The customer runs crushing stations under contract for quarries and builds the stations himself. Slabs bridge the grizzly bars over his crushers, and men still go out with bars and chains. He wants a pedestal rock breaker boom: a fixed hydraulic arm with a breaker hammer on its end. He needs 40 a year.

**The work**
- The bars lie 1 m below the platform the boom stands on. With the tool plumb, it must reach them from 2.5 to 4.4 m from the swing centre.
- It must sweep 150 degrees, end to end in 20 seconds.
- It must press the tool down with 18 kN, and rake sideways with 8 kN at 3.3 m out, over the whole sweep.
- The hammer should strike at least 1,400 J, 450 times a minute. The arm must also carry a hammer 200 kg heavier, for harder stone.

**The site**
- It is welded to a steel platform, but the machine must come off for overhaul. The site crane lifts 5 t.
- The foot may take 1.6 m by 1.3 m of deck.
- The power pack is his: 140 L/min at 200 bar, and 24 V DC. Pressure and return hoses end in DN19 couplers to ISO 16028. A DN25 line straight to the tank is also available.
- Expect grit, flying splinters, rain and constant shock.

**People**
- The operator stands well clear and needs an emergency stop. If a hose bursts, the arm must not drop.
- His fitters have hand tools and a grease gun. They rebuild everything themselves, the hammer included.

We would build it in our steel fabrication and machine shop. Two limits: precise turned work up to 500 mm long (plain shafts may be longer), and bores in a solid block no further than 190 mm from either end.

## Design

**What the arm has to carry**

The hammer with its bracket comes to about 1 t, so I design for 1.2 t. With the arm stretched out and the hammer nearly level, its centre is about 5.7 m from the boom's foot pin: 12 kN x 5.7 m = 68 kN m. Boom, dipper and cylinders add roughly 30. Pressing with 18 kN at 4.4 m from the swing centre takes 18 x 4.16 = 75 kN m the other way. Raking takes 8 x 3.3 = 26 kN m about the vertical.

**Two links and a hammer that tilts**

A single telescoping boom would reach the bars, but its slides would work in grit. I use a boom of 2.51 m between pins, a dipper of 2.10 m and a tilting hammer. With the tool plumb on bars 1 m down, the pins and ranges allow 2.24 to 4.87 m.

Both links are rectangular hollow sections in S355: 280 x 260 x 8 mm for the boom, 260 x 260 x 12 mm for the dipper. Welded plate boxes could taper, but need four long seams each. Raking decides for a closed section. At 3.3 m out the boom stands at about 55 degrees and the tool's point lies 3.6 m off its axis. Raking therefore twists it with 8 x 3.6 = 29 kN m, or 29 kN m / (2 x 68,000 x 8 mm³) = 27 MPa. An open beam would be poor at that.

**Swinging 150 degrees without a gear**

A slewing ring gives equal torque everywhere. But on a gear of 0.7 m the rake alone puts 26 / 0.35 = 75 kN on the teeth, with hammer shock on top and dust around them. The sweep doesn't need a full circle.

One cylinder is not enough. At 66 degrees the cylinder that is extending pushes 190 kN on only 40 mm, or 7.6 kN m. Two cylinders of 110 mm bore, cross-connected, give 59 kN m in the middle and 27.7 at 66 degrees. Their barrels lie inside the base, out of the splinters, with the rods reaching out through its front window, and they swing the arm through 170 degrees. Cushions brake the last 20 degrees, and polyurethane buffers stop what is left.

The post is two short 80 mm kingpins. The bracket's two tongues stand 510 mm apart, so an overturning moment of about 105 kN m becomes 105 / 0.51 = 206 kN on each. Over 60 mm of plain bronze that is 206,000 / (80 x 60) = 43 MPa, which suits greased, slow bushes.

**Force at each joint**

| Joint | Needs | Has at 200 bar |
|---|---|---|
| Boom, lifting, stretched out | about 98 kN m | 150 in that pose, 100 at the worst lever |
| Boom, pressing at 4.4 m | 75 | 90, and the weight helps |
| Dipper, lifting, hammer level | about 45 | 55 at worst |
| Tilt, hammer level | 12 kN x 1.2 m = 14 | 25 at worst |

Lift and dipper cylinders have a 140 mm bore and a 90 mm rod, the tilt cylinder 120 and 80. The tilt cylinder drives a 580 mm lever directly. A linkage would even out the torque, but adds pivots just where the rock flies. At 20 degrees a second the tilt takes about 137 L/min, all that the pack can give.

**Keeping pistons on their rods**

The swing pistons pull 155 kN at 250 bar, and an M27 x 2 bolt holds them. The large arm pistons pull 9,032 mm² x 35 N/mm² = 316 kN when their valves relieve at 350 bar, which is more than such a bolt's least preload of about 220 kN. The tilt piston, resting on its gland, can be pulled with about 635 kN when the boom presses down on a curled hammer; the bolt would break at about 516. So each arm piston is its own nut, on an M64 x 3 or M60 x 3 stud turned on the rod, with a dog-point screw to lock it.

**A hammer the customer can rebuild**

Four steel blocks are drawn together by four tie rods. The body is 380 mm long, which our boring reaches from both ends, and the striking piston is 495 mm, within the lathe's limit. Nitrogen at 16.5 bar on 7,090 mm² gives 11.7 kN. Oil at 130 bar on a net 760 mm² adds 9.9 kN. Over 75 mm of stroke that is about 1,600 J. It should strike 500 times a minute on 110 L/min; its return bypasses the valve bank and uses the DN25 line.

A front head in one piece would have to be bored 300 mm deep from its upper end, 110 mm further than we reach. So it is two blocks, 360 and 120 mm long, with no bore deeper than 180 mm. A dowel and the thrust bush, which is pressed through both, keep them in line. The tilt cylinder can pry with 130 kN m, or 52 kN at the tool's point. Through the core's pads that bends the joint between the two blocks with 52 x 0.825 x 0.72 / 1.035 = 30 kN m, or 30 kN m / 1,580,000 mm³ = 19 MPa at its edge. The tie rods, tightened by angle to 200 kN each, press the weaker edge together with 21 MPa, so under prying alone the joint stays closed. Raking with 8 kN at the same time adds 3 MPa at a corner, and 22 is too much. So the tie rods must press harder; their size and preload have to be worked out before release. Whether the joint also stays closed when the hammer strikes into the air must be tested.

The 100 mm tool runs in two hardened bushes that guide it over 357 mm while it hangs. The core floats in its box housing between polyurethane isolators and nylon pads.

**Making forty a year**

Forty sets don't justify casting patterns. Plates are cut and welded; bosses and hubs are turned and welded in; then the bosses are faced and bored in line and the hubs honed right through, so that weld distortion doesn't reach the pins. Fork bosses stand 2 mm proud to leave stock for that. Shims take up what remains. Pins are 42CrMo4, induction hardened and ground; cylinder rods are chromed C45; the cylinders' glands and pistons are ductile iron.

**What we buy**

Spherical bearings, seals, over-centre valves, the five-spool valve bank, the radio receiver, grease dividers, couplers, hoses and fasteners. The operator works by radio and by eye; there are no position sensors. The stop button cuts the pump and the 24 V supply.

**Hoses that follow the arm**

Hoses arch from the valve bank over the swing centre to the boom's foot. Along boom and dipper the hammer's oil runs in clamped 25 x 3 mm steel tubes. Guarded hoses bridge the elbow and hang into the housing's rear window.

**Putting it up and keeping it going**

A stool is welded to the deck, and the base bolts to it with 22 M24 bolts, so the machine comes off without cutting. The far swing cylinder goes in first, then the bracket and kingpins, the near cylinder and the upper trunnion seat. Boom, dipper and hammer follow, each with its cylinder. Keepers with two bolts lock the main and arm-cylinder pins. Two dividers let one gun reach the trunnions, kingpins, swing rod eyes and dipper rod eye; the other points have nipples.

**Check against the brief**

- Reach, 2.5 to 4.4 m: met, 2.24 to 4.87 m.
- Sweep, 150 degrees: met, 170.
- Sweep in 20 s: to be tested. It is 15 s at 10 degrees a second, plus the braking near the end.
- Press, 18 kN: met at 2.5 m, with 181 kN x 0.38 m = 69 kN m against 18 x 2.26 = 41, and at 4.4 m, with 90 against 75.
- Rake, 8 kN over the whole sweep: missed. By calculation it holds to 66 degrees each way, before friction; beyond that the torque falls to about 8 kN m at the stops, enough only to position. The swing cylinders must have a 130 mm bore: 265 kN x 0.016 m + 199 kN x 0.129 m gives 30 kN m at 75 degrees, but trunnions, eye pins and piston fastenings must grow too. That leaves under 4 kN m for friction, which must still be worked out.
- Hammer, 1,400 J at 450 blows: to be tested; 1,600 J at 500 is a sum.
- Hammer 200 kg heavier: met at the worst levers.
- Mass, 5 t: met by calculation. The pieces add up to 4.09 t with the stool, and hoses and oil to about 0.1 t. With the 200 kg heavier hammer, that leaves 0.6 t for what the tilt stop and the new swing cylinders add.
- Deck space: met, 1.41 x 1.11 m over couplers and gussets.
- Pack, couplers and 24 V: met. No movement is set to take more than 137 L/min, two couplers are DN19 and one DN25, and receiver and solenoids draw 0.4 + 5 x 1.2 = 6.4 A on a 10 A fuse.
- Hose burst: met for boom, dipper and tilt, which have over-centre valves. The swing has none and can drift, but it turns about an upright post, so the arm can't drop.
- Operator clear, with a stop: the radio keeps him clear and has a stop relay. The emergency stop is not settled yet: the customer must still agree to wire his pump's contactor into its circuit.
- Rebuilding with hand tools: met only with a kit that we supply, all of it worked by hand; its wrenches and puller aren't drawn yet. Hammer and cylinders unbolt, but to get a gland off an arm cylinder's rod, fitters must undo a piston tightened to 3,800 or 5,800 N m. The kit has open-jawed wrenches for the pistons' flats, 1 m long, and a 50 kN hand-pumped jack with a gauge to turn them; 5,800 N m takes 5.8 kN of it. Bushes need a press. The tightest is the hammer's thrust bush, at 101,000 mm² x 22.5 MPa x 0.15 = 341 kN, so the kit has a 600 kN hydraulic puller with a hand pump. For the hammer's nitrogen there is a charging set with its bottle.
- Coming off for overhaul: met, by undoing the 22 foot bolts.
- Grit, splinters, rain and shock: to be tested in service. The fatigue of the arm's welds must be calculated first.
- Forty a year: to be confirmed. The processes suit it, and our own boring reaches every bore in the hammer's blocks. The shop's hours aren't counted yet.

One operating rule remains for now. The boom must not be pressed down in full on a hammer curled flatter than about 55 degrees from plumb, or leaning in close to the pedestal. The pull on the tilt piston could then pass about 740 kN, where its stud yields. So a stop between dipper and hammer bracket must take the load before the piston meets its gland; its strength has to be worked out, and it costs some tilt.

The model that follows has neither the tilt stop nor the new swing cylinders yet. We release it only once both are drawn in, the open sums above are done and the tie rods are changed to suit.

design.py (build123d, millimetres) builds the pieces and their assembly, and ends with product, the parts list, where each made piece names the folder of its shop programs. Its other words: bodies: what moves as one, the first standing still; joins: how the copies of a body hold; joints: a tree, each at 0 in the pose drawn; stops: copies that meet at the end of a range; loops: pins that close a linkage; cables: drawn only; order: each copy with the way it comes from, and how far; show: about six seconds of the product at work; stands: false if it is held, hung or bolted down; mounted: what a wall, door or bench holds; yearly: how many are made in a year; spec: the ratings, loads, sizes and flows of such a product; drives: what moves each axis; tools: tool points with their payload. Part 1 of 5:

FILE: design.py
import math
from collections import defaultdict, namedtuple
from functools import cache

from build123d import *


# Outlines are lists of (x, y, r), anticlockwise: a round of radius r about that point, hollow if r is negative, a corner if r is 0.
# A link's plates lie in its own x and y; z runs along its pins.

# ---- Axes: pose and ranges, degrees
SWING_POSE, SWING_REACH = 60, 85  # to the machine's right; 170 in all
BOOM_POSE, BOOM_RANGE = 72, (-12, 78)  # above level
DIPPER_POSE, DIPPER_RANGE = 30, (-37, 68)  # below level; travel from there, upward
HAMMER_POSE, TILT_RANGE = 5.5, (-50, 70)  # tip outward of plumb; travel from there, outward
RATED_BAR = 250  # of the cylinders; they work at 200

# ---- Pin centres
BOOM_FOOT, LIFT_FOOT = (-245, 868), (-505, 430)  # on the swing bracket, from the kingpost and the floor
BOOM_HEAD, LIFT_HEAD, DIPPER_FOOT = (62, 2510), (-238, 1885), (270, 342)  # on the boom, from its foot pin
DIPPER_NOSE, DIPPER_TAIL, TILT_FOOT = (-2075, 305), (650, 130), (87, 550)  # on the dipper, from the boom's head pin
TILT_HEAD = (-482, 322)  # on the hammer bracket, from the nose pin
SWING_EYE, SWING_Z = (-88, 195), 605
TRUNNION = (560, 150)  # in the base

# ---- Pins, bosses, bushes and keepers
Pin = namedtuple("Pin", "d head flat play")
BUSH_PLAY, EYE_PLAY = 0.2, 0.06  # pressing a bush in closes its bore by 0.08
MAIN, EYE_PIN = Pin(80, 130, 60, BUSH_PLAY), Pin(70, 110, 50, EYE_PLAY)
PIN_HEAD_H, PIN_CROWN, PIN_OUT, ROOT = 24.5, 3, 4, 0.8
PRESS, BEARING_FIT, ROOT_GAP, SIDE_PLAY = 0.09, 0.03, 2, 0.5
WELD_GAP, BOSS_GAP = 0.1, 0.2  # the fitter dresses each burnt edge until its plate or boss goes in; a root gap of up to 1.5 is welded shut
PAD = (130, 35, 25)
KEEPER, KEEPER_PITCH = (136, 50, 10), 88
HUB_D = 150
BUSH_D, BUSH_L, BUSH_FLANGE, BUSH_GROOVES, GREASE_GROOVE = 95, 80, 4.5, (29.5, 59.5), 6
THRUST_WASHER_D, THRUST_WASHER_T, SPOT_FACE = 138, 4, 140
DUST_SEAL, DUST_SEAL_IN = (88, 4), 0.5
FORK_BOSS_L, KINGPIN_L = 62, 195
PROUD, SHIM_T = 2, 1  # bosses stand proud inside their forks and are faced to width after welding; tongues are spot-faced as deep
FORK_STACK = BUSH_FLANGE + SIDE_PLAY + SHIM_T + PROUD  # from a hub's end to the plate of its fork
SWING_PIN_D, FLAG_T, FLAG_REACH, FLAG_PITCH = 50, 8, 62, 24
SWING_SHIM = (62, 5)  # packs of 0 to 10 bring each swing rod's eye level with its trunnions between the welded lugs, and leave it its side play

# ---- Stool and base: x rearward from the kingpost
STOOL_H, STOOL_T, STOOL_WALL_T = 195, 20, 12
STOOL_X, STOOL_Y = (240, 1100), 385
STOOL_GUSSET, STOOL_GUSSET_X, STOOL_GUSSET_Y = 170, (416, 880), 221
FLANGE_X, FLANGE_Y, FLANGE_T, FLANGE_NOSE = (135, 1225), 465, 40, 125
FLANGE_WINDOW = (685, 0, 770, 680, 40)
BAR_HOLE = 100  # under the kingpost, for the boring bar and for a drift
FLOOR_Z, TOP_Z, TOP_T = STOOL_H + FLANGE_T, 985, 50
FOOT_BOLTS = [(x, side * y) for side in (-1, 1) for x, y in [
    *((330 + 172 * k, 428) for k in range(6)), *((172, 155 + 132 * k) for k in range(3)), *((1190, 155 + 132 * k) for k in range(2))]]
FRONT_X, FRONT_T, FRONT_Y = 250, 30, 414
REAR_X, REAR_T, REAR_Y, REAR_STUB = 1100, 30, 390, 220
REAR_WINDOW = (345, 400, 860)  # half width, sill and lintel
WALL_Y, WALL_T, WALL_STEP = 375, 15, 350
INSIDE_Y, TOP_END = WALL_Y - WALL_T, 480
FAR_CORNER = (820, 740)  # the far wall falls from this x on its top to this height at the rear
WINDOW_Y, WINDOW_Z = 265, (445, 715)
LIFTING_HOLE, LIFTING_THREAD = (375, 856, 35), (415, 313)  # for a shackle, and for an M24 eye bolt
SHACKLE_ROOM = (45, 72, 15)  # the notch in each side wall behind its lifting hole: deep, high, radius
CLIP_HOLES = [(425, 220, 16), (295, 50, 16), (395, -127, 16), (420, -96, 10)]  # spare threads in the top plate
RAIL = (60, 20)
EAR_R, EAR_ROOT, EAR_T, FOOT_EAR_T = 115, 128, 40, 60
TONGUE_R, TONGUE_T, TONGUE_Z = 105, 80, (320, 830)
EAR_GAP = BUSH_FLANGE + SIDE_PLAY
EAR_Z = (TONGUE_Z[0] + TONGUE_T + THRUST_WASHER_T + SIDE_PLAY, TONGUE_Z[1] - EAR_GAP - EAR_T)
BUFFER_AT, BUFFER_D, BUFFER_T, BUFFER_FACE, POST = (336, 416), 160, 60, 92, 90
SHELF_X, SHELF_Y, SHELF_T = (420, 880), 180, 15
SEAT_X, SEAT_T, SEAT_Y, SEAT_BOLTS = (495, 635), 40, 335, (308, 35)
LEDGE, DOWEL = (80, 40), (20, 70)
SEAT_SHIM_T = 3  # between each welded ledge and the upper seat; made up from 0 to 6 to leave the trunnions their play
WALL_RIB = (120, 25)  # behind the inner kingpost ears
TRUNNION_BLOCK, TRUNNION_D, TRUNNION_SHOULDER = (160, 80), 60, 92
TRUNNION_BUSH, TRUNNION_SEAL = (75, 90, 4.5), 68
JOURNAL_ROOT = 6  # the radius from each journal into its shoulder, and the chamfer in the bush that clears it
SEAT_GAP, JOURNAL_L = TRUNNION_SHOULDER + TRUNNION_BUSH[2], TRUNNION_BUSH[2] + SEAT_T
VALVE_AT, VALVE, VALVE_PITCH, VALVE_ROWS, VALVE_FEET = (720, 0), (150, 300, 125), 50, 38, (40, 165)
SOLENOID_COVER = (56, 280, 76)
RECEIVER_AT, RECEIVER, RECEIVER_FEET = (505, 785), (200, 150, 90, 50), (115, 50)
DISTRIBUTOR_AT, DISTRIBUTOR, DISTRIBUTOR_FEET = (995, 365), (170, 140, 45), (70, 50)
DISTRIBUTOR_PITCH, DISTRIBUTOR_SLOT = 36, 30  # its outlets pass through the wall
AERIAL_AT = (820, 935)
SUPPLY_BLOCK, SUPPLY_Z, SUPPLY_PITCH = (220, 70, 70), 345, 75
SOCKET_AT, SOCKET, SOCKET_FEET = (210, 345), (80, 50, 55), 55
MANIFOLD_AT, MANIFOLD = (440, 130), (50, 70, 35)

# ---- Swing bracket
BRACKET_Y, BRACKET_T, BRACKET_X, BRACKET_R = 125, 30, (-410, -135), 110
WEB_T, WEB_TOP, TONGUE_SHOULDER = 12, 780, 110
TONGUE_ROOT = BOOM_FOOT[0] + HUB_D / 2  # the upper tongue is welded to the hub of the boom's foot all across
LUG_T, LUG_R, LUG_ROOT = 25, 58, -325

# ---- Boom and dipper: hollow sections, EN 10210
BOX_W, BOX_R, CAP_T = 260, 24, 10
BOOM_WALL, DIPPER_WALL, DIAPHRAGM_IN = 8, 12, 250
FORK_Y = BOX_W / 2
PIVOT_HUB_L = 2 * (FORK_Y - FORK_STACK)
BOOM_DEPTH, BOOM_MID, BOOM_ENDS = 280, 22, (240, 2330)
BOOM_FRONT, BOOM_BACK = BOOM_MID - BOOM_DEPTH / 2, BOOM_MID + BOOM_DEPTH / 2
CHEEK_T, DOUBLER_T, HEAD_R, FOOT_R, SLOT_W = 40, 20, 100, 112, 105
FOOT_HOLLOW = (255, 20, -140)  # in the foot cheeks' rear edge; it clears the base's top plate with the boom raised at either end of the swing
LIFTING_EYE_AT, LIFTING_EYE_Z = 2185, 90
DIPPER_MID, DIPPER_ENDS = 275, (-1890, 500)
DIPPER_UNDER, DIPPER_TOP = DIPPER_MID - BOX_W / 2, DIPPER_MID + BOX_W / 2
NOSE_R, NOSE_T = DIPPER_TOP - DIPPER_NOSE[1], 10
PLATE_T, LEVER_Y, KNEE_R, KNEE_SPAN = 30, 90, 110, 290
KNEE_Y = 98  # the knee lugs stand on the flat of the tube, with land for a fillet on both sides
KNEE_PLATE_AT, KNEE_PLATE_L, ROOT_FACE = 280, 230, 2  # the plates between them lean on the tube at 45 degrees, so that their square edges make the weld's groove
TAIL_LUG_Y, TAIL_LUG_T, TAIL_LUG_R = 62, 25, 75  # between the cheeks

# ---- Oil lines
TUBE_D, TUBE_WALL, TUBE_IN, UNION_NUT = 25, 3, 18, 46  # for heavy-series unions, ISO 8434-1 25S
TUBE_BORE = TUBE_D - 2 * TUBE_WALL
BOOM_TUBE_Z, CLAMP_H, CLAMP_W, CLAMP_PLATE_T = 203, 21, 30, 12
HAMMER_TUBE, TILT_TUBE = (175, 510, 2450), (232, 555, 2370)  # x, from, to on the boom
BOOM_CLAMPS = (595, 2295)
BOOM_CLIPS, BOOM_LINE_Z, CLIP_REACH, CLIP_UP, CLIP_T, GREASE_LINE = (940, 1520, 2100), 60, 14, 6, 2, 8  # the grease line on the boom's back
DIPPER_TUBE_AT, DIPPER_TUBE_Z, DIPPER_TUBE_RUNS, DIPPER_TUBE_BEND = (-670, 350), 195, (430, 230), (23, 90)
DIPPER_CLAMPS, CLAMP_PITCH = (85, 165), 48  # from the tube's start, and past its bend
END_L, ELBOW_R, ELBOW_OUT, NIPPLE_BORE = 125, 40, 115, 16
HOSE_END_L, CONNECTOR_L = 115, 22
Port = namedtuple("Port", "d pitch drill stud face")  # face: the diameter of the spot face that the stud seals on
G12, G34, G1 = Port(21, 1.814, 19, 14, 34), Port(26.4, 1.814, 24.5, 16, 45), Port(33.2, 2.309, 30.75, 18, 50)  # ISO 228 G 1/2, G 3/4 and G 1, for studs to ISO 1179
M10, M14, M16 = Port(10, 1, 9, 8, 20), Port(14, 1.5, 12.5, 12, 26), Port(16, 1.5, 14.5, 12, 28)  # fine threads, for studs to ISO 9974
M30, M33 = Port(30, 1.5, 28.5, 16, 42), Port(33, 1.5, 31.5, 16, 50)
FLAT_SPOT, ROUND_SPOT = 1, 4  # the depth of a port's spot face in a block, and in a round piece
Banjo = namedtuple("Banjo", "d high out bore")
BANJOS = {G12: Banjo(32, 30, 75, 14), G34: Banjo(40, 46, 85, 19)}

# ---- Cylinders
Eye = namedtuple("Eye", "r neck foot pin seat ring ball clip socket cup greased")
ARM_EYE = Eye(80, 100, 70, EYE_PIN.d, 105, 40, 49, (109, 2.5), 50, 25, (-1, 0))  # GE 70 ES-2RS, light circlip 105 x 2.5
SMALL_EYE = Eye(57, 70, 40, SWING_PIN_D, 75, 28, 35, (78, 2.5), 40, 20, (0, 1))  # GE 50 ES-2RS, circlip DIN 472 75 x 2.5
EYE_W, EYE_GAP, SPACER_WALL, SPACER_PLAY = 70, 41, 5, 0.25  # spacers hold each inner ring in the middle of its fork, so the eye can tilt 4 degrees
LUG_GAP = EYE_GAP - SPACER_PLAY + SIDE_PLAY + SWING_SHIM[1]
# End cushions: the piston's spear enters a floating ring in the cap, and its nose one in the gland. The trapped oil leaves by one groove that runs out to nothing.
# Oil that comes back lifts the ring off its seat and passes round it. The swing is braked over its last 20 degrees by the cylinder that closes, so it has no nose.
Cushion = namedtuple("Cushion", "d length groove seat")  # groove: its depth at the tip; seat: the bore that the ring floats in
ARM_SPEAR = Cushion(55, 45, 3, 75)
SWING_SPEAR, LARGE_NOSE, MEDIUM_NOSE = ARM_SPEAR._replace(length=60, groove=1), Cushion(98, 45, 1.6, 115), Cushion(88, 45, 1.6, 105)
CUSHION_PLAY, THROTTLE_D, THROTTLE_END, POCKET_PLAY = 0.05, 10, 10, 6  # the groove is round-bottomed, and ends so far from the piston's face
RING_L, RING_FLOAT, RING_LIFT, RING_NOTCH, RING_NOTCHES = 11, 0.5, 2, (14, 3), 6
SNAP_T, SNAP_LIP, SNAP_OUT, SNAP_IN = 2.5, 3, 1.5, 3.5  # the retaining ring over it lies so deep in its groove, and stands so far into the bore
# An arm cylinder's piston is its own nut: it is screwed onto its rod's end against a shoulder, and pinned by a dog-point screw. The swing's pistons are bolted on.
Stud = namedtuple("Stud", "d pitch length shoulder flats")  # shoulder: from the piston's face; flats: across those on the piston, for the wrench
LARGE_STUD, MEDIUM_STUD = Stud(64, 3, 90, 110, 105), Stud(60, 3, 85, 140, 90)  # M64 x 3 and M60 x 3, tightened to 5,800 and 3,800 N m
STUD_NECK, STUD_RELIEF = (4.4, 12, 3), (0.5, 8)  # the undercuts on the rod and in the piston, to DIN 76: under or over the thread's diameter, length, radius
STUD_FLOOR, STUD_VENT = 2, 10  # the piston's bore ends so far past its undercut, and is vented through the spear
PISTON_FLATS_L = 60
LOCK_SCREW, LOCK_DOG = (12, 25, 6), (8.5, 6, 0.5)  # ISO 4028: thread, length, key; its dog's diameter, length, chamfer
LOCK_AT, LOCK_DEPTH = 70, 5  # the dog's hole in the stud: from the shoulder, and deep
Size = namedtuple("Size", "tube bore rod head circle screws screw collar lap flange spigot cords piston hub socket eye port spear nose stud", defaults=[None])
LARGE = Size(160, 140, 90, 200, 172, 12, 12, 110, 50, 45, 90, (20, 70), 140, 0, 120, ARM_EYE, G34, ARM_SPEAR, LARGE_NOSE, LARGE_STUD)
MEDIUM = Size(140, 120, 80, 180, 152, 12, 12, 110, 50, 45, 90, (20, 70), 170, 0, 110, ARM_EYE, G34, ARM_SPEAR, MEDIUM_NOSE, MEDIUM_STUD)
SMALL = Size(130, 110, 65, 160, 136, 10, 10, 70, 35, 30, 60, (10,), 62, 50, 90, SMALL_EYE, G12, SWING_SPEAR, None)
HONE, ROD_PLAY, ROD_FIT, BAND_PLAY, ROD_LEAD, STROKE_SPARE = 0.2, 0.2, 0.06, 0.1, 2, 5
WELD_BEVEL, CAP_SPIGOT, CAP_FLOOR, BOLT_ROOM = 8, 10, 15, 20  # the cap's pocket takes the spear, and the bolt's head beyond it
CAP_PORT, HEAD_PORT, HEAD_GALLERY, GLAND_WAYS = 33, 42, (4, 18, 7), (6, 10)  # ports from the outer faces; the collar's gallery: deep, flat, ramps; the holes from it to the rod
ROD_BOLT, PISTON_BOLT_L = (27, 2, 45), 160  # M27 x 2: thread, pitch, length in the rod
ROD_SEAL, WIPER, WEAR_BAND, PISTON_SEAL, CORD, BACK_UP = (7.5, 10), (4, 6), (1.5, 12), (6, 9), 4, 1.4  # radial depth, width
WIPER_RELIEF, WIPER_LIP = 5, 5  # the bore outside a wiper is so much wider than the rod, and the lip stands out so far
PORT_D, PORT_H, PORT_HOLE, PORT_BORE, PORT_IN = 36, 24, 22, 14, 30
HOLDING_VALVE, HOLDING_PORTS, VALVE_PAD, VALVE_SCREWS = (130, 70, 50), 42, (70, 13, 30), 26

# ---- Hammer: x rearward from the tool, z from the nose pin
TOOL_X, TOOL_D, TOOL_ENDS, TOOL_SLIDE = -190, 100, (-2490, -1375), 50
TOOL_TIP, TOOL_TAPER = (24, 44), (190, 90)
TOOL_NECK, TOOL_FILLET, TOOL_CHAMFER = (76, 48), 8, 3  # under the neck, a shoulder of 45 degrees takes the feed and the rebound
HAMMER_FLANGE, HAMMER_FLANGE_T, HAMMER_FLANGE_Z = (600, 530), 25, -220
HAMMER_BOLTS = [*((x, side * 228) for side in (-1, 1) for x in (-262, -60, 95, 262)), (-262, 0), (268, 0)]
HAMMER_EAR_Y, HAMMER_EAR_R = 150, 115
NOSE_HUB_L = 2 * (HAMMER_EAR_Y - FORK_STACK)
CROSS_WEB_X, CROSS_WEB_H = (-410, -150), 120  # they carry the tilt levers' moment out to the ears
HOUSING, HOUSING_T, HOUSING_R, HOUSING_REAR = 160, 10, 25, 230
HOUSING_Z = (-1780, HAMMER_FLANGE_Z - HAMMER_FLANGE_T)
STEP_Z, STEP_ANGLE = -1090, 30
STEP_END = STEP_Z - (HOUSING_REAR - HOUSING) / math.tan(math.radians(STEP_ANGLE))
RIM, RIM_T, RIM_NOTCH, TOOL_HOLE = (-185, 215, 183), 30, (175, 105, 40), 150
RIB_T, RIB_H, RIB_HOLLOW, RIB_X, RIB_Y = 15, 220, 120, (-115, 15, 180), 110
LINING = (240, 165, 15)  # a doubler inside each wall, from the rim to above the lower pads
BLANKING_PLUG = (140, -555, 40)
SIDE_SLOTS = [(142, -786, 170, 36, 90), (-42, -811, 84, 46, 90)]
REAR_WINDOWS = [(-405, 170, 170), (-815, 200, 240)]  # z, high, wide
CORE, CORE_REAR, BODY_FRONT, BODY_REAR = 110, 130, 115, 135
ISOLATOR, TOP_BUFFER, STUB, BUFFER_SPIGOT = (269, 70), (160, 120), (140, 10, 20), 60
PRELOAD, SPIGOT_PRESS = 4, 0.6  # the top isolator is 4 taller than its room, and presses the core down with about 20 kN
FRONT_HEAD_L, BACK_HEAD_L = 480, 280
FRONT_JOINT = 360  # the front head's two blocks meet here, so that the boring bar reaches the thrust bush's foot
BODY_L = 380  # as deep as the boring bar reaches from both ends
FRONT_HEAD_Z = HOUSING_Z[0] + ISOLATOR[1]
FRONT_JOINT_Z = FRONT_HEAD_Z + FRONT_JOINT
BODY_Z = FRONT_HEAD_Z + FRONT_HEAD_L
BACK_HEAD_Z = BODY_Z + BODY_L
CORE_TOP = BACK_HEAD_Z + BACK_HEAD_L
TIE_RODS, TIE_IN, TIE_OUT = [(x, y) for x in (-70, 60) for y in (-85, 85)], 45, 40
CORE_DOWEL, CORE_DOWEL_X = (12, 40), -94
TOOL_BUSH, TOOL_THROAT, SET_GROOVE = (125, TOOL_D + 1, 90), 106, (117, 50, 17)
BUSH_NOSE = (140, 70)  # the tool bush reaches down through the isolator; with the thrust bush it guides the hanging tool over 3.6 diameters
THRUST_UP, THRUST_NECK, THRUST_ROOM = 180, (82, 14), 106  # the thrust bush: its foot in the front head, the neck over its seat, the room round the piston
RETAINER_Z, RETAINER_Y, RETAINER, RETAINER_PLAY = -1570, 56, (45, 70, 153), 1  # oval: thick, high, long
STOP_PIN_X, STOP_PIN = 85, (16, 200)
NOTCH_SPARE, DRIFT_HOLE = 6, 25  # the retainers stay clear while the tool is pressed home; they are driven out from the front
TOOL_GREASE_Z, AIR_VALVE_Z = -1505, -1290
STRIKER = [(100, 168), (110, 68), (98, 53), (110, 38), (95, 168)]  # stem, land, groove, land, stem; as long as the lathe takes
STRIKER_PLAY, STRIKER_STROKE, LAND = 0.08, 110, STRIKER[1][0]
OIL_GROOVE, STRIKER_GROOVES, SPOOL_GROOVES = (3, 0.8), (188, 204, 220, 301, 315), (5, 20, 35, 50)  # round-bottomed; they even out the pressure round each land
SealSleeve = namedtuple("SealSleeve", "stem length flange cups drain step cords")  # from its outer end
LOWER_SLEEVE, UPPER_SLEEVE = SealSleeve(STRIKER[0][0], 86, 150, (32,), 48.5, 55, (28, 64)), SealSleeve(STRIKER[-1][0], 76, 144, (25, 39), 54.5, 61, (30, 66))
SLEEVE_D, SLEEVE_OUT, SLEEVE_FIT, FLANGE_CORD = 130, 18, 0.06, 6
SLEEVE_NIP, SLEEVE_RELIEF = 0.03, 0.4  # the tie rods nip the upper flange; the sleeves' bores stay clear of the stems, so that only the hardened bore guides the piston
STRIKER_SEAL, STEP_SEAL, STRIKER_WIPER_Z, GAS_CHAMBER = (6, 9), (7.55, 6.3), 22, (120, 185)
DRAIN_GROOVES, DRAIN_GALLERY = ((3, 5), (4, 10)), (1.5, 10, 4)  # depth and width inside and outside a sleeve; in the body, with ramps that lead the O-rings past the drain
DASHPOT, LOWER_CHAMBER, UPPER_CHAMBER = (LAND + 0.2, 15), 30, 32  # the dashpot's oil brakes a blow that meets no tool; both chambers are as wide as the sleeves
SIGNAL_Z, RETURN_Z, RING_GALLERY = 152, 176, (128, 8)  # ports all round the piston's bore
GALLERY_X, GALLERY_Y, GALLERY_D, PORT_Z, ACCUMULATOR_Z = 96, 50, 30, -800, 225
PORT_FLAT, PORT_FLAT_Y = 62, CORE - FLAT_SPOT  # the blocks are too wide to lie on their sides in the vise, so the side ports seal on a milled strip
SPOOL = [(42, 60), (20, 56), (42, 14), (30, 50)]  # land, neck, land, stem
SPOOL_Z, SPOOL_TRAVEL, SPOOL_LAP, SPOOL_PLAY = 196, 28, 7, 0.04  # after SPOOL_LAP the return is shut and the pressure opens
RETURN_GALLERY = (52, 20)  # all round the spool's bore
SPOOL_CAP, CAP_FIT = [(36, 8), (45, 16)], 0.02  # a slip fit, so that its bore keeps its size; the back head holds it down on a shoulder
GALLERY_RING, SPOOL_RING, SPOOL_RING_AT = (34, 3), (39, 3), 13
WEAR_PAD, WEAR_PAD_Z, WEAR_PAD_SCREWS, WEAR_PAD_LEAD = (220, 90), (-1665, -630), 35, 6
WEAR_PAD_RELIEF = (140, 3)  # so that each pad bears beside the housing's corners, clear of the middle of the wall and of the front seam

# ---- Frames of the links
SIDE, CROSS = Plane.XZ.location, Plane.YZ.location
BASE = Rot(0, 0, SWING_POSE)
BOOM = SIDE * Pos(*BOOM_FOOT) * Rot(0, 0, 90 - BOOM_POSE)
DIPPER = BOOM * Pos(*BOOM_HEAD) * Rot(0, 0, DIPPER_POSE + BOOM_POSE - 90)
HAMMER = DIPPER * Pos(*DIPPER_NOSE) * Rot(0, 0, -HAMMER_POSE - DIPPER_POSE)
UPRIGHT = HAMMER * Pos(TOOL_X, 0) * Rot(-90, 0, 0)
X, Y, Z = Vector(1, 0, 0), Vector(0, 1, 0), Vector(0, 0, 1)


def point(frame, *at):
    return (frame * Pos(*at)).position


def heading(frame, way):
    return (point(frame, *way) - frame.position).normalized()


def facing(at, z, x=None):
    """A place whose z axis points along z."""
    return Plane(origin=at, z_dir=z, x_dir=x).location


def cylinder_span(axis, foot, head, turn):
    """From pin to pin when the link has turned so many degrees about its axis."""
    return (head - axis.position).rotate(axis, turn) + axis.position - foot


Ram = namedtuple("Ram", "size frame length lengths leans start face roll valve straps outlets")


def ram(size, foot, head, pins, axis, travel, face, roll, valve=None, straps=(), outlets=(0, 180)):
    """A cylinder from foot to head; face is its gland's distance from the foot, and outlets are the ways in which its two banjos point."""
    frame = facing(foot, pins, head - foot)
    spans = [cylinder_span(axis, foot, head, turn) for turn in range(travel[0], travel[1] + 1)]
    closed, opened = (pick(span.length for span in spans) for pick in (min, max))
    leans = [math.degrees(math.atan2((head - foot).cross(span).dot(pins), (head - foot).dot(span))) for span in spans]
    start = math.floor(face - size.flange - size.spigot - size.hub - size.piston - (opened - closed) - 2 * STROKE_SPARE - CAP_SPIGOT)
    return Ram(size, frame, (head - foot).length, (closed, opened), (math.floor(min(leans) - 0.5), math.ceil(max(leans) + 0.5)), start, face, roll, valve, straps, outlets)


BOOM_AXIS, DIPPER_AXIS, TILT_AXIS = (Axis(frame.position, Y) for frame in (BOOM, DIPPER, HAMMER))
BOOM_TRAVEL = tuple(angle - BOOM_POSE for angle in BOOM_RANGE)
SWING_TRAVEL = (SWING_POSE - SWING_REACH, SWING_POSE + SWING_REACH)
LIFT_RAM = ram(LARGE, point(SIDE, *LIFT_FOOT), point(BOOM, *LIFT_HEAD), -Y, BOOM_AXIS, BOOM_TRAVEL, 1215, 55, 430, (560,))
DIPPER_RAM = ram(LARGE, point(BOOM, *DIPPER_FOOT), point(DIPPER, *DIPPER_TAIL), -Y, DIPPER_AXIS, DIPPER_RANGE, 1490, 155, 400, (290, 520))
TILT_RAM = ram(MEDIUM, point(DIPPER, *TILT_FOOT), point(HAMMER, *TILT_HEAD), -Y, TILT_AXIS, TILT_RANGE, 1505, 120, 400, (520,))
SWING_RAMS = [ram(SMALL, point(BASE, TRUNNION[0], side * TRUNNION[1], SWING_Z), Vector(SWING_EYE[0], side * SWING_EYE[1], SWING_Z), Z, Axis.Z, SWING_TRAVEL, 225, 90, outlets=(180, -60 * side)) for side in (-1, 1)]


def barrel_length(r):
    """It reaches into the collar, so that its own bore centres the gland."""
    return r.face - r.size.flange - r.size.collar + r.size.lap - r.start


def rod_short(e):
    """From an eye's pin to the end of the rod in its socket."""
    return e.neck + e.socket - e.cup


def piston_web(s):
    """From the piston's face to the end of the rod, or to its shoulder."""
    return s.stud.shoulder if s.stud else PISTON_BOLT_L - ROD_BOLT[2] - s.spear.length


def rod_length(r):
    """Without its stud. The piston stops short of the gland at the end of the axis's range."""
    s = r.size
    return round(r.lengths[1] - rod_short(s.eye) - (r.face - s.flange - s.spigot - STROKE_SPARE) + s.hub + s.piston - piston_web(s))


def cap_length(r):
    """Without its spigot. It reaches to the eye, or on a swing cylinder as far as its pocket needs."""
    return r.start - r.size.eye.neck if r.valve else CAP_FLOOR + BOLT_ROOM + r.size.spear.length - CAP_SPIGOT


# ---------------------------------------------------------------- Features that many pieces share

def hole(at, along, d, depth, tap=None, tap_depth=None, pitch=None):
    """A drilled hole; depth is that of its full diameter."""
    given = dict(at=tuple(at), along=tuple(along), d=d, depth=depth, tap=tap, tap_depth=tap_depth, pitch=pitch)
    return {key: value for key, value in given.items() if value is not None}


COARSE = {6: 1, 8: 1.25, 10: 1.5, 12: 1.75, 16: 2, 20: 2.5, 24: 3}


def tapped(at, along, size, length, through=False):
    """A coarse metric thread; a blind one is drilled three pitches deeper."""
    pitch = COARSE[size]
    length += 2.5 * pitch * through
    return hole(at, along, round(size - pitch + 0.01, 1), length + 3 * pitch, size, length)


def port(at, along, thread, depth, length=None):
    """Tapped 3 deeper than its stud is long, or to `length` where that goes through a wall."""
    return hole(at, along, thread.drill, depth, thread.d, length or thread.stud + 3, thread.pitch)


def faced_port(at, along, thread, depth, length=None, sunk=FLAT_SPOT):
    """A port in a raw or round face: it begins on the floor of a spot face, and its hole has a flat bottom."""
    return {**port(Vector(at) + along * sunk, along, thread, depth - sunk, length), "spot": (thread.face, sunk)}


def reamed(at, along, d, depth):
    return {**hole(at, along, d - 0.25, depth), "ream": d}


def drills(holes):
    """The room that the drills and taps leave."""
    rooms = []
    for h in holes:
        r, deep = h.get("ream", h["d"]) / 2, h["depth"]
        mouth = [(h["tap"] / 2, 0), (h["tap"] / 2, h["tap_depth"]), (r, h["tap_depth"])] if "tap" in h else [(r, 0)]
        top, end = [(0, 0)], deep + r / math.tan(math.radians(59))
        if "spot" in h:
            face, sunk = h["spot"]
            top, end = [(0, -sunk), (face / 2, -sunk), (face / 2, 0)], deep
        with BuildPart() as room:
            with BuildSketch(Plane.XZ):
                Polygon(*top, *mouth, (r, deep), (0, end), align=None)
            revolve(axis=Axis.Z)
        rooms.append(room.part.moved(facing(h["at"], h["along"])))
    return rooms


def flanks(outline):
    """The straight lines between an outline's rounds."""
    lines = []
    for (x0, y0, r0), (x1, y1, r1) in zip(outline, outline[1:] + outline[:1]):
        a, b = Vector(x0, y0), Vector(x1, y1)
        way, lean = (b - a).normalized(), (r0 - r1) / (b - a).length
        out = way * lean + Vector(way.Y, -way.X) * math.sqrt(1 - lean * lean)
        lines.append((a + out * r0, b + out * r1))
    return lines


def blank(outline, bores=(), slots=(), windows=()):
    """A flat shape with bores (x, y, d), slots (x, y, length, width, angle) and windows (x, y, wide, high, radius)."""
    lines = flanks(outline)
    with BuildSketch() as shape:
        with BuildLine():
            for (a, b), (c, _) in zip(lines, lines[1:] + lines[:1]):
                Line(a, b)
                if (c - b).length > 1e-6:
                    TangentArc(b, c, tangent=b - a)
        make_face()
        for x, y, d in bores:
            with Locations((x, y)):
                Circle(d / 2, mode=Mode.SUBTRACT)
        for x, y, length, width, angle in slots:
            with Locations((x, y)):
                SlotOverall(length, width, rotation=angle, mode=Mode.SUBTRACT)
        for x, y, wide, high, radius in windows:
            with Locations((x, y)):
                RectangleRounded(wide, high, radius, mode=Mode.SUBTRACT)
    return shape.sketch


def plate(thickness, outline, bores=(), slots=(), windows=(), holes=(), fits=()):
    """`fits` are bores (x, y, d) that take a bush or a pin, with a lead-in on each side."""
    shape = blank(outline, bores, slots, windows)
    drilled = drills(holes) + [turned(bored([(d, thickness)])).moved(Pos(x, y)) for x, y, d in fits]
    with BuildPart() as piece:
        extrude(shape, amount=thickness, dir=Z)
        if drilled:
            add(drilled, mode=Mode.SUBTRACT)
    return piece.part


def oblong(x0, x1, y0, y1, r=0):
    return [(x0 + r, y0 + r, r), (x1 - r, y0 + r, r), (x1 - r, y1 - r, r), (x0 + r, y1 - r, r)]


def centred(wide, high, r=0):
    return oblong(-wide / 2, wide / 2, -high / 2, high / 2, r)


def both_sides(half):
    """An outline that is symmetric about x, from its half below the axis."""
    return half + [(x, -y, r) for x, y, r in reversed(half) if y]


def seat(at, d):
    """The hole in which a boss of that diameter is welded."""
    return (*at, d + 2 * BOSS_GAP)


def bar(size, holes=()):
    return plate(size[2], centred(*size[:2]), holes=holes)


def steps(runs, ends=(1, 1), inside=False, start=0):
    """A line of (diameter, z) from runs of (diameter, length), with a chamfer at each end."""
    line, z = [], start
    for d, length in runs:
        line += [(d, z), (d, z + length)]
        z += length
    flare = 2 if inside else -2
    if ends[0]:
        line[:1] = [(line[0][0] + flare * ends[0], start), (line[0][0], start + ends[0])]
    if ends[1]:
        line[-1:] = [(line[-1][0], z - ends[1]), (line[-1][0] + flare * ends[1], z)]
    return line


def eased(line):
    """The line with the inside corner of each shoulder eased, so that the quench starts no crack there."""
    out = line[:2]
    for (d0, z), (d1, _) in zip(line[2:-2:2], line[3:-1:2]):
        out += [(d0, z - ROOT), (d0 + 2 * ROOT, z), (d1, z)] if d1 > d0 else [(d0, z), (d1 + 2 * ROOT, z), (d1, z + ROOT)]
    return out + line[-2:]


def grooved(line, grooves):
    """The line with grooves (root diameter, start, width) in its plain runs."""
    for root, start, width in grooves:
        k = next(k for k, (_, z) in enumerate(line) if z > start)
        line = [*line[:k], (line[k][0], start), (root, start), (root, start + width), (line[k][0], start + width), *line[k:]]
    return line


def undercut(line, middles, deep, flat, ramp):
    """The inner line with a gallery at each of those heights, ramped on both sides."""
    for middle in middles:
        k, d = next((k, d) for k, (d, z) in enumerate(line) if z > middle)
        low, high = middle - flat / 2, middle + flat / 2
        line = [*line[:k], (d, low - ramp), (d + 2 * deep, low), (d + 2 * deep, high), (d, high + ramp), *line[k:]]
    return line


def bored(runs, ends=(1, 1), start=0):
    return steps(runs, ends, True, start)


def cupped(d, depth, length, lead=1):
    """The inner line of a flat-bottomed recess in the end at +z."""
    return [(0, 0), (0, length - depth), *bored([(d, depth)], (0, lead), length - depth)]


def turned(outside, inside=None, holes=()):
    """A round piece along z from its outer and inner line."""
    inside, drilled = inside or [(0, outside[0][1]), (0, outside[-1][1])], drills(holes)
    with BuildPart() as piece:
        with BuildSketch(Plane.XZ):
            Polygon(*((d / 2, z) for d, z in outside + inside[::-1]), align=None)
        revolve(axis=Axis.Z)
        if drilled:
            add(drilled, mode=Mode.SUBTRACT)
    return piece.part


def pipe(d, bore, length, holes=()):
    return turned(steps([(d, length)], (0, 0)), bore and bored([(bore, length)], (0, 0)), holes)


def ring_of(count, circle):
    return [(circle / 2 * math.cos(a), circle / 2 * math.sin(a)) for a in (math.tau * (k + 0.5) / count for k in range(count))]


# ---------------------------------------------------------------- Stool

STOOL_WALL_H = STOOL_H - STOOL_T


def foot_holes(thickness):
    return [hole((x, y, thickness), -Z, 26, thickness + 3) for x, y in FOOT_BOLTS]


@cache
def make_stool_top():
    return plate(STOOL_T, oblong(*FLANGE_X, -FLANGE_Y, FLANGE_Y, 10), windows=[FLANGE_WINDOW], holes=foot_holes(STOOL_T))


@cache
def make_stool_side():
    return plate(STOOL_WALL_T, oblong(*STOOL_X, 0, STOOL_WALL_H))


@cache
def make_stool_end():
    return plate(STOOL_WALL_T, oblong(STOOL_WALL_T - STOOL_Y, STOOL_Y - STOOL_WALL_T, 0, STOOL_WALL_H))


@cache
def make_stool_gusset():
    return plate(STOOL_WALL_T, [(0, 0, 0), (STOOL_GUSSET, 0, 0), (STOOL_GUSSET, 12, 0), (30, STOOL_WALL_H, 0), (0, STOOL_WALL_H, 0)])


# ---------------------------------------------------------------- Base

KING_SEAT = seat((0, 0), MAIN.head)
EAR = both_sides([(0, 0, EAR_R), (FRONT_X, -EAR_ROOT, 0)])
RECEIVER_SCREWS = [(RECEIVER_AT[0] + a * RECEIVER_FEET[0], RECEIVER_AT[1] + b * RECEIVER_FEET[1]) for a in (-1, 1) for b in (-1, 1)]
DISTRIBUTOR_SCREWS = [(DISTRIBUTOR_AT[0] + a * DISTRIBUTOR_FEET[0], DISTRIBUTOR_AT[1] + DISTRIBUTOR_FEET[1]) for a in (-1, 1)]
VALVE_BOLTS = [(VALVE_AT[0] + a * VALVE_FEET[0], VALVE_AT[1] + b * VALVE_FEET[1]) for a in (-1, 1) for b in (-1, 1)]
SEAT_MID = sum(SEAT_X) / 2
NEAR_WALL_HOLES = [tapped((x, z, WALL_T), -Z, 8, WALL_T, True) for x, z in RECEIVER_SCREWS + DISTRIBUTOR_SCREWS]
FRONT_WALL_HOLES = [hole((side * LIFTING_HOLE[0], LIFTING_HOLE[1], FRONT_T), -Z, LIFTING_HOLE[2], FRONT_T + 3) for side in (-1, 1)]
REAR_WALL_HOLES = [tapped((SOCKET_AT[0] + side * SOCKET_FEET, SOCKET_AT[1], REAR_T), -Z, 8, 18) for side in (-1, 1)]
TOP_PLATE_HOLES = [tapped((*MANIFOLD_AT, TOP_T), -Z, 8, 20), *(tapped((x, y, TOP_T), -Z, size, 24) for x, y, size in CLIP_HOLES),
                   *(tapped((LIFTING_THREAD[0], side * LIFTING_THREAD[1], TOP_T), -Z, 24, TOP_T, True) for side in (-1, 1))]
SHELF_HOLES = [tapped((x, y, SHELF_T), -Z, 8, SHELF_T, True) for x, y in VALVE_BOLTS]
SEAT_HOLES = [hole((a * SEAT_BOLTS[0], b * SEAT_BOLTS[1], SEAT_T), -Z, 17.5, SEAT_T + 3) for a in (-1, 1) for b in (-1, 1)]
SEAT_DOWELS = [reamed((a * SEAT_BOLTS[0], 0, SEAT_T), -Z, DOWEL[0], SEAT_T + 3) for a in (-1, 1)]
SEAT_BORES = [(side * TRUNNION[1], SEAT_MID - TRUNNION[0], TRUNNION_BUSH[0]) for side in (-1, 1)]
LEDGE_SIZE = (*LEDGE, SEAT_X[1] - SEAT_X[0])
LEDGE_HOLES = [tapped((SEAT_BOLTS[0] - INSIDE_Y + LEDGE[0] / 2, LEDGE[1] / 2, LEDGE_SIZE[2] / 2 + b * SEAT_BOLTS[1]), -Y, 16, LEDGE[1], True) for b in (-1, 1)]
LEDGE_DOWELS = [reamed((SEAT_BOLTS[0] - INSIDE_Y + LEDGE[0] / 2, LEDGE[1] / 2, LEDGE_SIZE[2] / 2), -Y, DOWEL[0], LEDGE[1] + 3)]
RAIL_SIZE, FAR_RAIL_SIZE = (*RAIL, REAR_X - TOP_END), (*RAIL, FAR_CORNER[0] - TOP_END)
POST_SIZE = (POST, POST, FRONT_X - BUFFER_FACE - BUFFER_T)
POST_HOLES = [tapped((0, 0, POST_SIZE[2]), -Z, 16, 36)]
SUPPLY_SIZE = (*SUPPLY_BLOCK[1:], SUPPLY_BLOCK[0])
SUPPLY_PORTS = [(SUPPLY_BLOCK[0] / 2 + k * SUPPLY_PITCH, coupler) for k, coupler in ((-1, G34), (0, G34), (1, G1))]  # pressure, the valve bank's return, the hammer's return
SUPPLY_HOLES = [faced_port(at, way, thread, 45) for z, coupler in SUPPLY_PORTS for at, way, thread in (((SUPPLY_SIZE[0] / 2, 0, z), -X, coupler), ((0, SUPPLY_SIZE[1] / 2, z), -Y, G34))]


@cache
def make_base_flange():
    half = [(0, 0, FLANGE_NOSE), (FLANGE_X[0] - 40, -180, -40), (FLANGE_X[0] + 10, 10 - FLANGE_Y, 10), (FLANGE_X[1] - 10, 10 - FLANGE_Y, 10)]
    return plate(FLANGE_T, both_sides(half), [(0, 0, BAR_HOLE)], windows=[FLANGE_WINDOW], holes=foot_holes(FLANGE_T))


@cache
def make_front_wall():
    window = (0, sum(WINDOW_Z) / 2, 2 * WINDOW_Y, WINDOW_Z[1] - WINDOW_Z[0], 50)
    return plate(FRONT_T, oblong(-FRONT_Y, FRONT_Y, FLOOR_Z, TOP_Z - TOP_T), windows=[window], holes=FRONT_WALL_HOLES)


def side_wall(corner, slots=(), holes=()):
    front, arch, under = FRONT_X + FRONT_T, 36, TOP_Z - TOP_T
    drain = [(FOOT_BOLTS[0][0] + 14, FLOOR_Z, 0), (FOOT_BOLTS[0][0] + 14 + arch, FLOOR_Z + 80, -arch), (FOOT_BOLTS[0][0] + 14 + 2 * arch, FLOOR_Z, 0)]
    deep, high, r = SHACKLE_ROOM
    above, below = LIFTING_HOLE[1] + high / 2, LIFTING_HOLE[1] - high / 2
    notch = [(front, above, 0), (front + deep - r, above - r, -r), (front + deep - r, below + r, -r), (front, below, 0)]
    outline = [(front, FLOOR_Z, 0), *drain, (REAR_X, FLOOR_Z, 0), *corner, (WALL_STEP, TOP_Z, 0), (WALL_STEP, under, 0), (front, under, 0), *notch]
    return plate(WALL_T, outline, slots=slots, holes=holes)


@cache
def make_near_wall():
    return side_wall([(REAR_X, TOP_Z, 0)], [(*DISTRIBUTOR_AT, 3 * DISTRIBUTOR_PITCH + DISTRIBUTOR_SLOT, DISTRIBUTOR_SLOT, 0)], NEAR_WALL_HOLES)


@cache
def make_far_wall():
    return side_wall([(REAR_X, FAR_CORNER[1], 0), (FAR_CORNER[0], TOP_Z, 0)])


@cache
def make_rear_wall():
    wide, sill, lintel = REAR_WINDOW
    far = [(REAR_Y, FLOOR_Z, 0), (REAR_Y, FAR_CORNER[1], 0), (wide, FAR_CORNER[1], 0), (wide - 40, sill + 40, -40)]
    near = [(40 - wide, sill + 40, -40), (40 - wide, lintel - 40, -40), (-REAR_STUB, lintel, 0), (-REAR_STUB, TOP_Z, 0), (-REAR_Y, TOP_Z, 0), (-REAR_Y, FLOOR_Z, 0)]
    return plate(REAR_T, far + near, holes=REAR_WALL_HOLES)


@cache
def make_top_plate():
    edge, inner = FRONT_X - 5, INSIDE_Y - WELD_GAP
    half = [(0, 0, EAR_R), (edge - 45, -180, -45), (edge, -FRONT_Y, 0), (WALL_STEP - WELD_GAP, -FRONT_Y, 0), (WALL_STEP - WELD_GAP, -inner, 0), (TOP_END, -inner, 0)]
    return plate(TOP_T, both_sides(half), [KING_SEAT], holes=TOP_PLATE_HOLES)


@cache
def make_kingpost_ear():
    return plate(EAR_T, EAR, [KING_SEAT])


@cache
def make_foot_ear():
    return plate(FOOT_EAR_T, EAR, [KING_SEAT])


@cache
def make_wall_rib():
    half = [(0, WELD_GAP - INSIDE_Y, 0), (WALL_RIB[0], WELD_GAP - INSIDE_Y, 0)]
    return plate(WALL_RIB[1], both_sides(half))


@cache
def make_top_rail():
    return bar(RAIL_SIZE)


@cache
def make_far_rail():
    return bar(FAR_RAIL_SIZE)


@cache
def make_valve_shelf():
    return plate(SHELF_T, oblong(*SHELF_X, -SHELF_Y, SHELF_Y, 15), holes=SHELF_HOLES)


@cache
def make_lower_seat():
    return plate(SEAT_T, centred(2 * (INSIDE_Y - WELD_GAP), LEDGE_SIZE[2]), fits=SEAT_BORES)


@cache
def make_upper_seat():
    return plate(SEAT_T, centred(2 * SEAT_Y, LEDGE_SIZE[2], 10), holes=SEAT_HOLES + SEAT_DOWELS, fits=SEAT_BORES)


@cache
def make_seat_ledge():
    return bar(LEDGE_SIZE, LEDGE_HOLES + LEDGE_DOWELS)


@cache
def make_seat_shim():
    bores = [(SEAT_BOLTS[0], 0, DOWEL[0] + 2), *((SEAT_BOLTS[0], side * SEAT_BOLTS[1], 18) for side in (-1, 1))]
    return plate(SEAT_SHIM_T, oblong(INSIDE_Y - LEDGE[0], SEAT_Y, -LEDGE_SIZE[2] / 2, LEDGE_SIZE[2] / 2, 10), bores)


SEAL_SEAT = DUST_SEAL[1] + DUST_SEAL_IN
TRUNNION_BUSH_LINES = (steps([TRUNNION_BUSH[1:], (TRUNNION_BUSH[0] + PRESS, SEAT_T)], (0.5, 1)),
                       grooved(bored([(TRUNNION_D, JOURNAL_L - SEAL_SEAT), (TRUNNION_SEAL, SEAL_SEAT)], (JOURNAL_ROOT, 0.5)), [(TRUNNION_D + 3, (JOURNAL_L - GREASE_GROOVE) / 2, GREASE_GROOVE)]))


@cache
def make_trunnion_bush():
    return turned(*TRUNNION_BUSH_LINES)


@cache
def make_buffer_post():
    return bar(POST_SIZE, POST_HOLES)


Sleeve = namedtuple("Sleeve", "bore d length flange thickness")
BUFFER_SLEEVE, PAD_SLEEVE = Sleeve(17, 22, 30, 32, 3), Sleeve(10.5, 14, 8, 20, 2)  # they keep a screw's preload off the plastic
BUFFER_LINES = steps([(BUFFER_D, BUFFER_T)], (2, 5)), bored([(BUFFER_SLEEVE.d + 0.5, BUFFER_SLEEVE.length), (BUFFER_SLEEVE.flange + 2, BUFFER_T - BUFFER_SLEEVE.length)], (0, 1))


def spacer_lines(s):
    return steps([(s.d, s.length), (s.flange, s.thickness)], (0.5, 1)), bored([(s.bore, s.length + s.thickness)], (0, 0))


@cache
def make_buffer_sleeve():
    return turned(*spacer_lines(BUFFER_SLEEVE))


@cache
def make_pad_sleeve():
    return turned(*spacer_lines(PAD_SLEEVE))


@cache
def make_swing_buffer():
    return turned(*BUFFER_LINES)


@cache
def make_supply_block():
    return bar(SUPPLY_SIZE, SUPPLY_HOLES)


# ---------------------------------------------------------------- Pins, bosses and bushes

def boss_lines(pin, length):
    return steps([(pin.head, length)]), bored([(pin.d, length)])


def hub_lines(length):
    return steps([(HUB_D, length)]), bored([(BUSH_D, length)])


# Outer faces of the plates or bosses that carry each pin
BOOM_CHEEK_Y, DIPPER_CHEEK_Y = FORK_Y + CHEEK_T, FORK_Y + PLATE_T
BOOM_PIN_Y, NOSE_PIN_Y = FORK_Y - PROUD + FORK_BOSS_L, HAMMER_EAR_Y - PROUD + FORK_BOSS_L


@cache
def make_fork_boss():
    return turned(*boss_lines(MAIN, FORK_BOSS_L))

@cache
def make_ear_boss():  # the weld over the thrust washer is dressed flush
    return turned(*boss_lines(MAIN, EAR_T + PROUD))


@cache
def make_boom_eye_boss():
    return turned(*boss_lines(EYE_PIN, BOOM_CHEEK_Y - EYE_GAP))


@cache
def make_tail_eye_boss():
    return turned(*boss_lines(EYE_PIN, DIPPER_CHEEK_Y - EYE_GAP))


@cache
def make_bracket_eye_boss():
    return turned(*boss_lines(EYE_PIN, BRACKET_Y - EYE_GAP))


@cache
def make_tilt_eye_boss():
    return turned(*boss_lines(EYE_PIN, LEVER_Y - EYE_GAP))


@cache
def make_pivot_hub():
    return turned(*hub_lines(PIVOT_HUB_L))


@cache
def make_nose_hub():
    return turned(*hub_lines(NOSE_HUB_L))


def bush_lines(length, seals):
    """A seal seat at its flange and, if it has two, at its other end."""
    runs = [(DUST_SEAL[0], SEAL_SEAT), (MAIN.d, length + BUSH_FLANGE - seals * SEAL_SEAT), (DUST_SEAL[0], SEAL_SEAT)][:1 + seals]
    grooves = [(MAIN.d + 3, z - GREASE_GROOVE / 2, GREASE_GROOVE) for z in BUSH_GROOVES]
    return steps([(MAIN.head, BUSH_FLANGE), (BUSH_D + PRESS, length)]), grooved(bored(runs, (0.5, 0.5)), grooves)


TONGUE_SEAT_L = TONGUE_T - 2 * PROUD
PIVOT_BUSH_LINES, KINGPOST_BUSH_LINES = bush_lines(BUSH_L, 1), bush_lines(TONGUE_SEAT_L, 2)


@cache
def make_pivot_bush():  # thrust flange, seal seat and grease grooves
    return turned(*PIVOT_BUSH_LINES)


@cache
def make_kingpost_bush():
    return turned(*KINGPOST_BUSH_LINES)


@cache
def make_thrust_washer():  # takes the lift when the hammer is pressed down hard
    with BuildPart() as washer:
        with BuildSketch():
            Circle(THRUST_WASHER_D / 2)
            Circle(MAIN.d / 2 + SIDE_PLAY, mode=Mode.SUBTRACT)
        extrude(amount=THRUST_WASHER_T)
    return washer.part


PIN_TOP = PIN_HEAD_H + PIN_CROWN


def pin_line(pin, length):
    """The head stands on z = 0, with a raised crown; the shank hangs below."""
    crown = [(pin.d + 2 * PIN_CROWN, PIN_HEAD_H), (pin.d, PIN_TOP)]
    return eased(steps([(pin.d - pin.play, length), (pin.head, PIN_HEAD_H)], (3, 2), start=-length)) + crown


def grease_way(z_end, way, z_cross):
    """From a nipple in the pin's end to a cross hole."""
    return [port((0, 0, z_end), way, M14, abs(z_end - z_cross) + 4), hole((MAIN.d / 2, 0, z_cross), -X, 6, MAIN.d / 2)]


def main_pin_holes(length):
    groove = FORK_BOSS_L + SHIM_T + SIDE_PLAY + BUSH_GROOVES[0]
    return grease_way(PIN_TOP, -Z, -groove) + grease_way(-length, Z, PIN_OUT + groove - length)


# The cross hole meets the first groove of the lower bush, and the second groove of the upper one
KINGPIN_HOLES = grease_way(PIN_TOP, -Z, TONGUE_Z[0] + PROUD - BUSH_FLANGE + BUSH_GROOVES[0] - EAR_Z[0] - EAR_T)


def headed_pin(pin, length, holes=()):
    """The flat on its head lies against the keeper pad, so that it can't turn."""
    body = turned(pin_line(pin, length), holes=holes)
    with BuildPart() as piece:
        add(body)
        with Locations((pin.flat, 0, 0)):
            Box(pin.head, pin.head, PIN_HEAD_H, align=(Align.MIN, Align.CENTER, Align.MIN), mode=Mode.SUBTRACT)
    return piece.part


def pin_length(half):
    return 2 * half + PIN_OUT


@cache
def make_boom_pin():
    return headed_pin(MAIN, pin_length(BOOM_PIN_Y), main_pin_holes(pin_length(BOOM_PIN_Y)))


@cache
def make_nose_pin():
    return headed_pin(MAIN, pin_length(NOSE_PIN_Y), main_pin_holes(pin_length(NOSE_PIN_Y)))


@cache
def make_kingpin():
    return headed_pin(MAIN, KINGPIN_L, KINGPIN_HOLES)


@cache
def make_boom_eye_pin():
    return headed_pin(EYE_PIN, pin_length(BOOM_CHEEK_Y))


@cache
def make_tail_eye_pin():
    return headed_pin(EYE_PIN, pin_length(DIPPER_CHEEK_Y))


@cache
def make_bracket_eye_pin():
    return headed_pin(EYE_PIN, pin_length(BRACKET_Y))


@cache
def make_tilt_eye_pin():
    return headed_pin(EYE_PIN, pin_length(LEVER_Y))


PAD_SIZE = (PAD[1], PAD[2], PAD[0])
PAD_HOLES = [tapped((0, PAD[2] / 2, (PAD[0] + side * KEEPER_PITCH) / 2), -Y, 12, PAD[2], True) for side in (-1, 1)]


@cache
def make_keeper_pad():
    return bar(PAD_SIZE, PAD_HOLES)


@cache
def make_keeper():
    return plate(KEEPER[2], centred(KEEPER[1], KEEPER[0], 4), [(0, side * KEEPER_PITCH / 2, 13.5) for side in (-1, 1)])


SWING_PIN_L = 2 * (LUG_GAP + LUG_T)
SWING_PIN_LINE = steps([(SWING_PIN_D - EYE_PLAY, SWING_PIN_L)], (2, 1), start=-SWING_PIN_L)
SWING_PIN_HOLES = [tapped((0, side * FLAG_PITCH / 2, 0), -Z, 8, 18) for side in (-1, 1)]
FLAG_SCREWS = [(0, -FLAG_PITCH / 2), (0, FLAG_PITCH / 2), (-FLAG_REACH, 0)]


@cache
def make_swing_pin():
    return turned(SWING_PIN_LINE, holes=SWING_PIN_HOLES)


@cache
def make_pin_flag():
    return plate(FLAG_T, [(0, 0, 42), (-FLAG_REACH, 0, 20)], [(x, y, 9) for x, y in FLAG_SCREWS])


# ---------------------------------------------------------------- Swing bracket

BETWEEN = 2 * (BRACKET_Y - BRACKET_T - WELD_GAP)
FRONT_WEB_X = BRACKET_X[0] + 12
LUG_HOLES = [tapped((SWING_EYE[0] - FLAG_REACH, SWING_EYE[1], LUG_T), -Z, 8, LUG_T, True)]
TONGUE_BORE, LUG_BORE = (0, 0, BUSH_D), (*SWING_EYE, SWING_PIN_D)


@cache
def make_bracket_side():
    throat = 50
    outline = [(BRACKET_X[1], TONGUE_Z[0], 0), (*BOOM_FOOT, BRACKET_R), (BRACKET_X[0] + 40, WEB_TOP + 10, 40),
               (BRACKET_X[0] - throat, LIFT_FOOT[1] + BRACKET_R + throat, -throat), (*LIFT_FOOT, BRACKET_R)]
    return plate(BRACKET_T, outline, [seat(BOOM_FOOT, HUB_D), seat(LIFT_FOOT, EYE_PIN.head)])


@cache
def make_tongue():
    shoulder = BRACKET_X[1] + ROOT_GAP
    half = [(TONGUE_ROOT, -BETWEEN / 2, 0), (shoulder, -BETWEEN / 2, 0), (shoulder, -TONGUE_SHOULDER, 0), (0, 0, TONGUE_R)]
    shape, room = blank(both_sides(half)), turned([(SPOT_FACE, 0), (SPOT_FACE, PROUD), *bored([(BUSH_D, TONGUE_SEAT_L)], start=PROUD), (SPOT_FACE, TONGUE_T - PROUD), (SPOT_FACE, TONGUE_T)])
    with BuildPart() as tongue:
        extrude(shape, amount=TONGUE_T, dir=Z)
        add(room, mode=Mode.SUBTRACT)
    return tongue.part


@cache
def make_rear_web():
    return plate(WEB_T, oblong(-BETWEEN / 2, BETWEEN / 2, TONGUE_Z[0] + TONGUE_T, TONGUE_Z[1]))


@cache
def make_front_web():
    return plate(WEB_T, oblong(-BETWEEN / 2, BETWEEN / 2, TONGUE_Z[0] + 10 + WEB_T, WEB_TOP - WEB_T))


@cache
def make_bracket_deck():  # with a drain hole
    return plate(WEB_T, oblong(FRONT_WEB_X, TONGUE_ROOT, -BETWEEN / 2, BETWEEN / 2), [((FRONT_WEB_X + TONGUE_ROOT) / 2, 0, 20)])


@cache
def make_swing_lug():
    outline = [(LUG_ROOT, BRACKET_Y, 0), (BRACKET_X[1], BRACKET_Y, 0), (*SWING_EYE, LUG_R), (LUG_ROOT, BRACKET_Y + 22, 0)]
    return plate(LUG_T, outline, holes=LUG_HOLES, fits=[LUG_BORE])


# ---------------------------------------------------------------- Boom

BOOM_TUBE_HOLES = [tapped((BOOM_DEPTH / 2, -BOOM_LINE_Z - CLIP_REACH, y - BOOM_ENDS[0]), -X, 6, BOOM_WALL, True) for y in BOOM_CLIPS]


def hollow_section(depth, wall, length, holes=()):
    drilled = drills(holes)
    with BuildPart() as piece:
        with BuildSketch():
            RectangleRounded(depth, BOX_W, BOX_R)
            RectangleRounded(depth - 2 * wall, BOX_W - 2 * wall, BOX_R - wall, mode=Mode.SUBTRACT)
        extrude(amount=length)
        if drilled:
            add(drilled, mode=Mode.SUBTRACT)
    return piece.part


def end_cap(depth, wall):
    return plate(CAP_T, centred(depth - wall, BOX_W - wall, BOX_R - wall / 2), [(0, 0, 12)])


def diaphragm(depth, wall):
    inset = 2 * (wall + WELD_GAP)
    return plate(CAP_T, centred(depth - inset, BOX_W - inset, BOX_R - wall), [(0, 0, 120)])


@cache
def make_boom_tube():
    return hollow_section(BOOM_DEPTH, BOOM_WALL, BOOM_ENDS[1] - BOOM_ENDS[0], BOOM_TUBE_HOLES)


@cache
def make_boom_cap():
    return end_cap(BOOM_DEPTH, BOOM_WALL)


@cache
def make_boom_diaphragm():
    return diaphragm(BOOM_DEPTH, BOOM_WALL)


@cache
def make_head_cheek():
    outline = [(BOOM_MID, 1530, 28), (BOOM_BACK - 40, 1690, 40), (*BOOM_HEAD, HEAD_R), (*LIFT_HEAD, HEAD_R), (-160, 1745, -36), (BOOM_FRONT + 24, 1690, 30)]
    slots = [(BOOM_MID, y, 250, SLOT_W, 90) for y in (1770, 2085)]
    return plate(CHEEK_T, outline, [seat(BOOM_HEAD, MAIN.head), seat(LIFT_HEAD, EYE_PIN.head)], slots)


@cache
def make_head_doubler():
    outline = [(*BOOM_HEAD, 90), (-85, 2222, 18), (BOOM_MID, 2312, -22), (BOOM_MID + 84, 2228, 18)]
    return plate(DOUBLER_T, outline, [seat(BOOM_HEAD, MAIN.head)])


@cache
def make_foot_cheek():
    outline = [(0, 0, FOOT_R), FOOT_HOLLOW, (*DIPPER_FOOT, 105), (BOOM_BACK + 80, 600, -80), (BOOM_BACK - 40, 670, 40), (BOOM_MID, 815, 35), (BOOM_FRONT + 38, 665, 40)]
    return plate(CHEEK_T, outline, [seat((0, 0), MAIN.head), seat(DIPPER_FOOT, EYE_PIN.head)], [(BOOM_MID, 478, 395, SLOT_W, 90)])


@cache
def make_foot_doubler():
    return plate(DOUBLER_T, [(0, 0, 88), (58, 228, 36)], [seat((0, 0), MAIN.head)])


@cache
def make_lifting_eye():
    return plate(DOUBLER_T, [(0, -58, 0), (42, 0, 46), (0, 58, 0)], [(42, 0, 44)])


TWIN_X, TWIN_PITCH = (HAMMER_TUBE[0] + TILT_TUBE[0]) / 2, TILT_TUBE[0] - HAMMER_TUBE[0]
CLAMP_PLATE_HOLES = [tapped((0, 0, CLAMP_PLATE_T), -Z, 8, CLAMP_PLATE_T, True)]


@cache
def make_clamp_plate():
    return plate(CLAMP_PLATE_T, oblong(-66, 56, -20, 20, 4), holes=CLAMP_PLATE_HOLES)
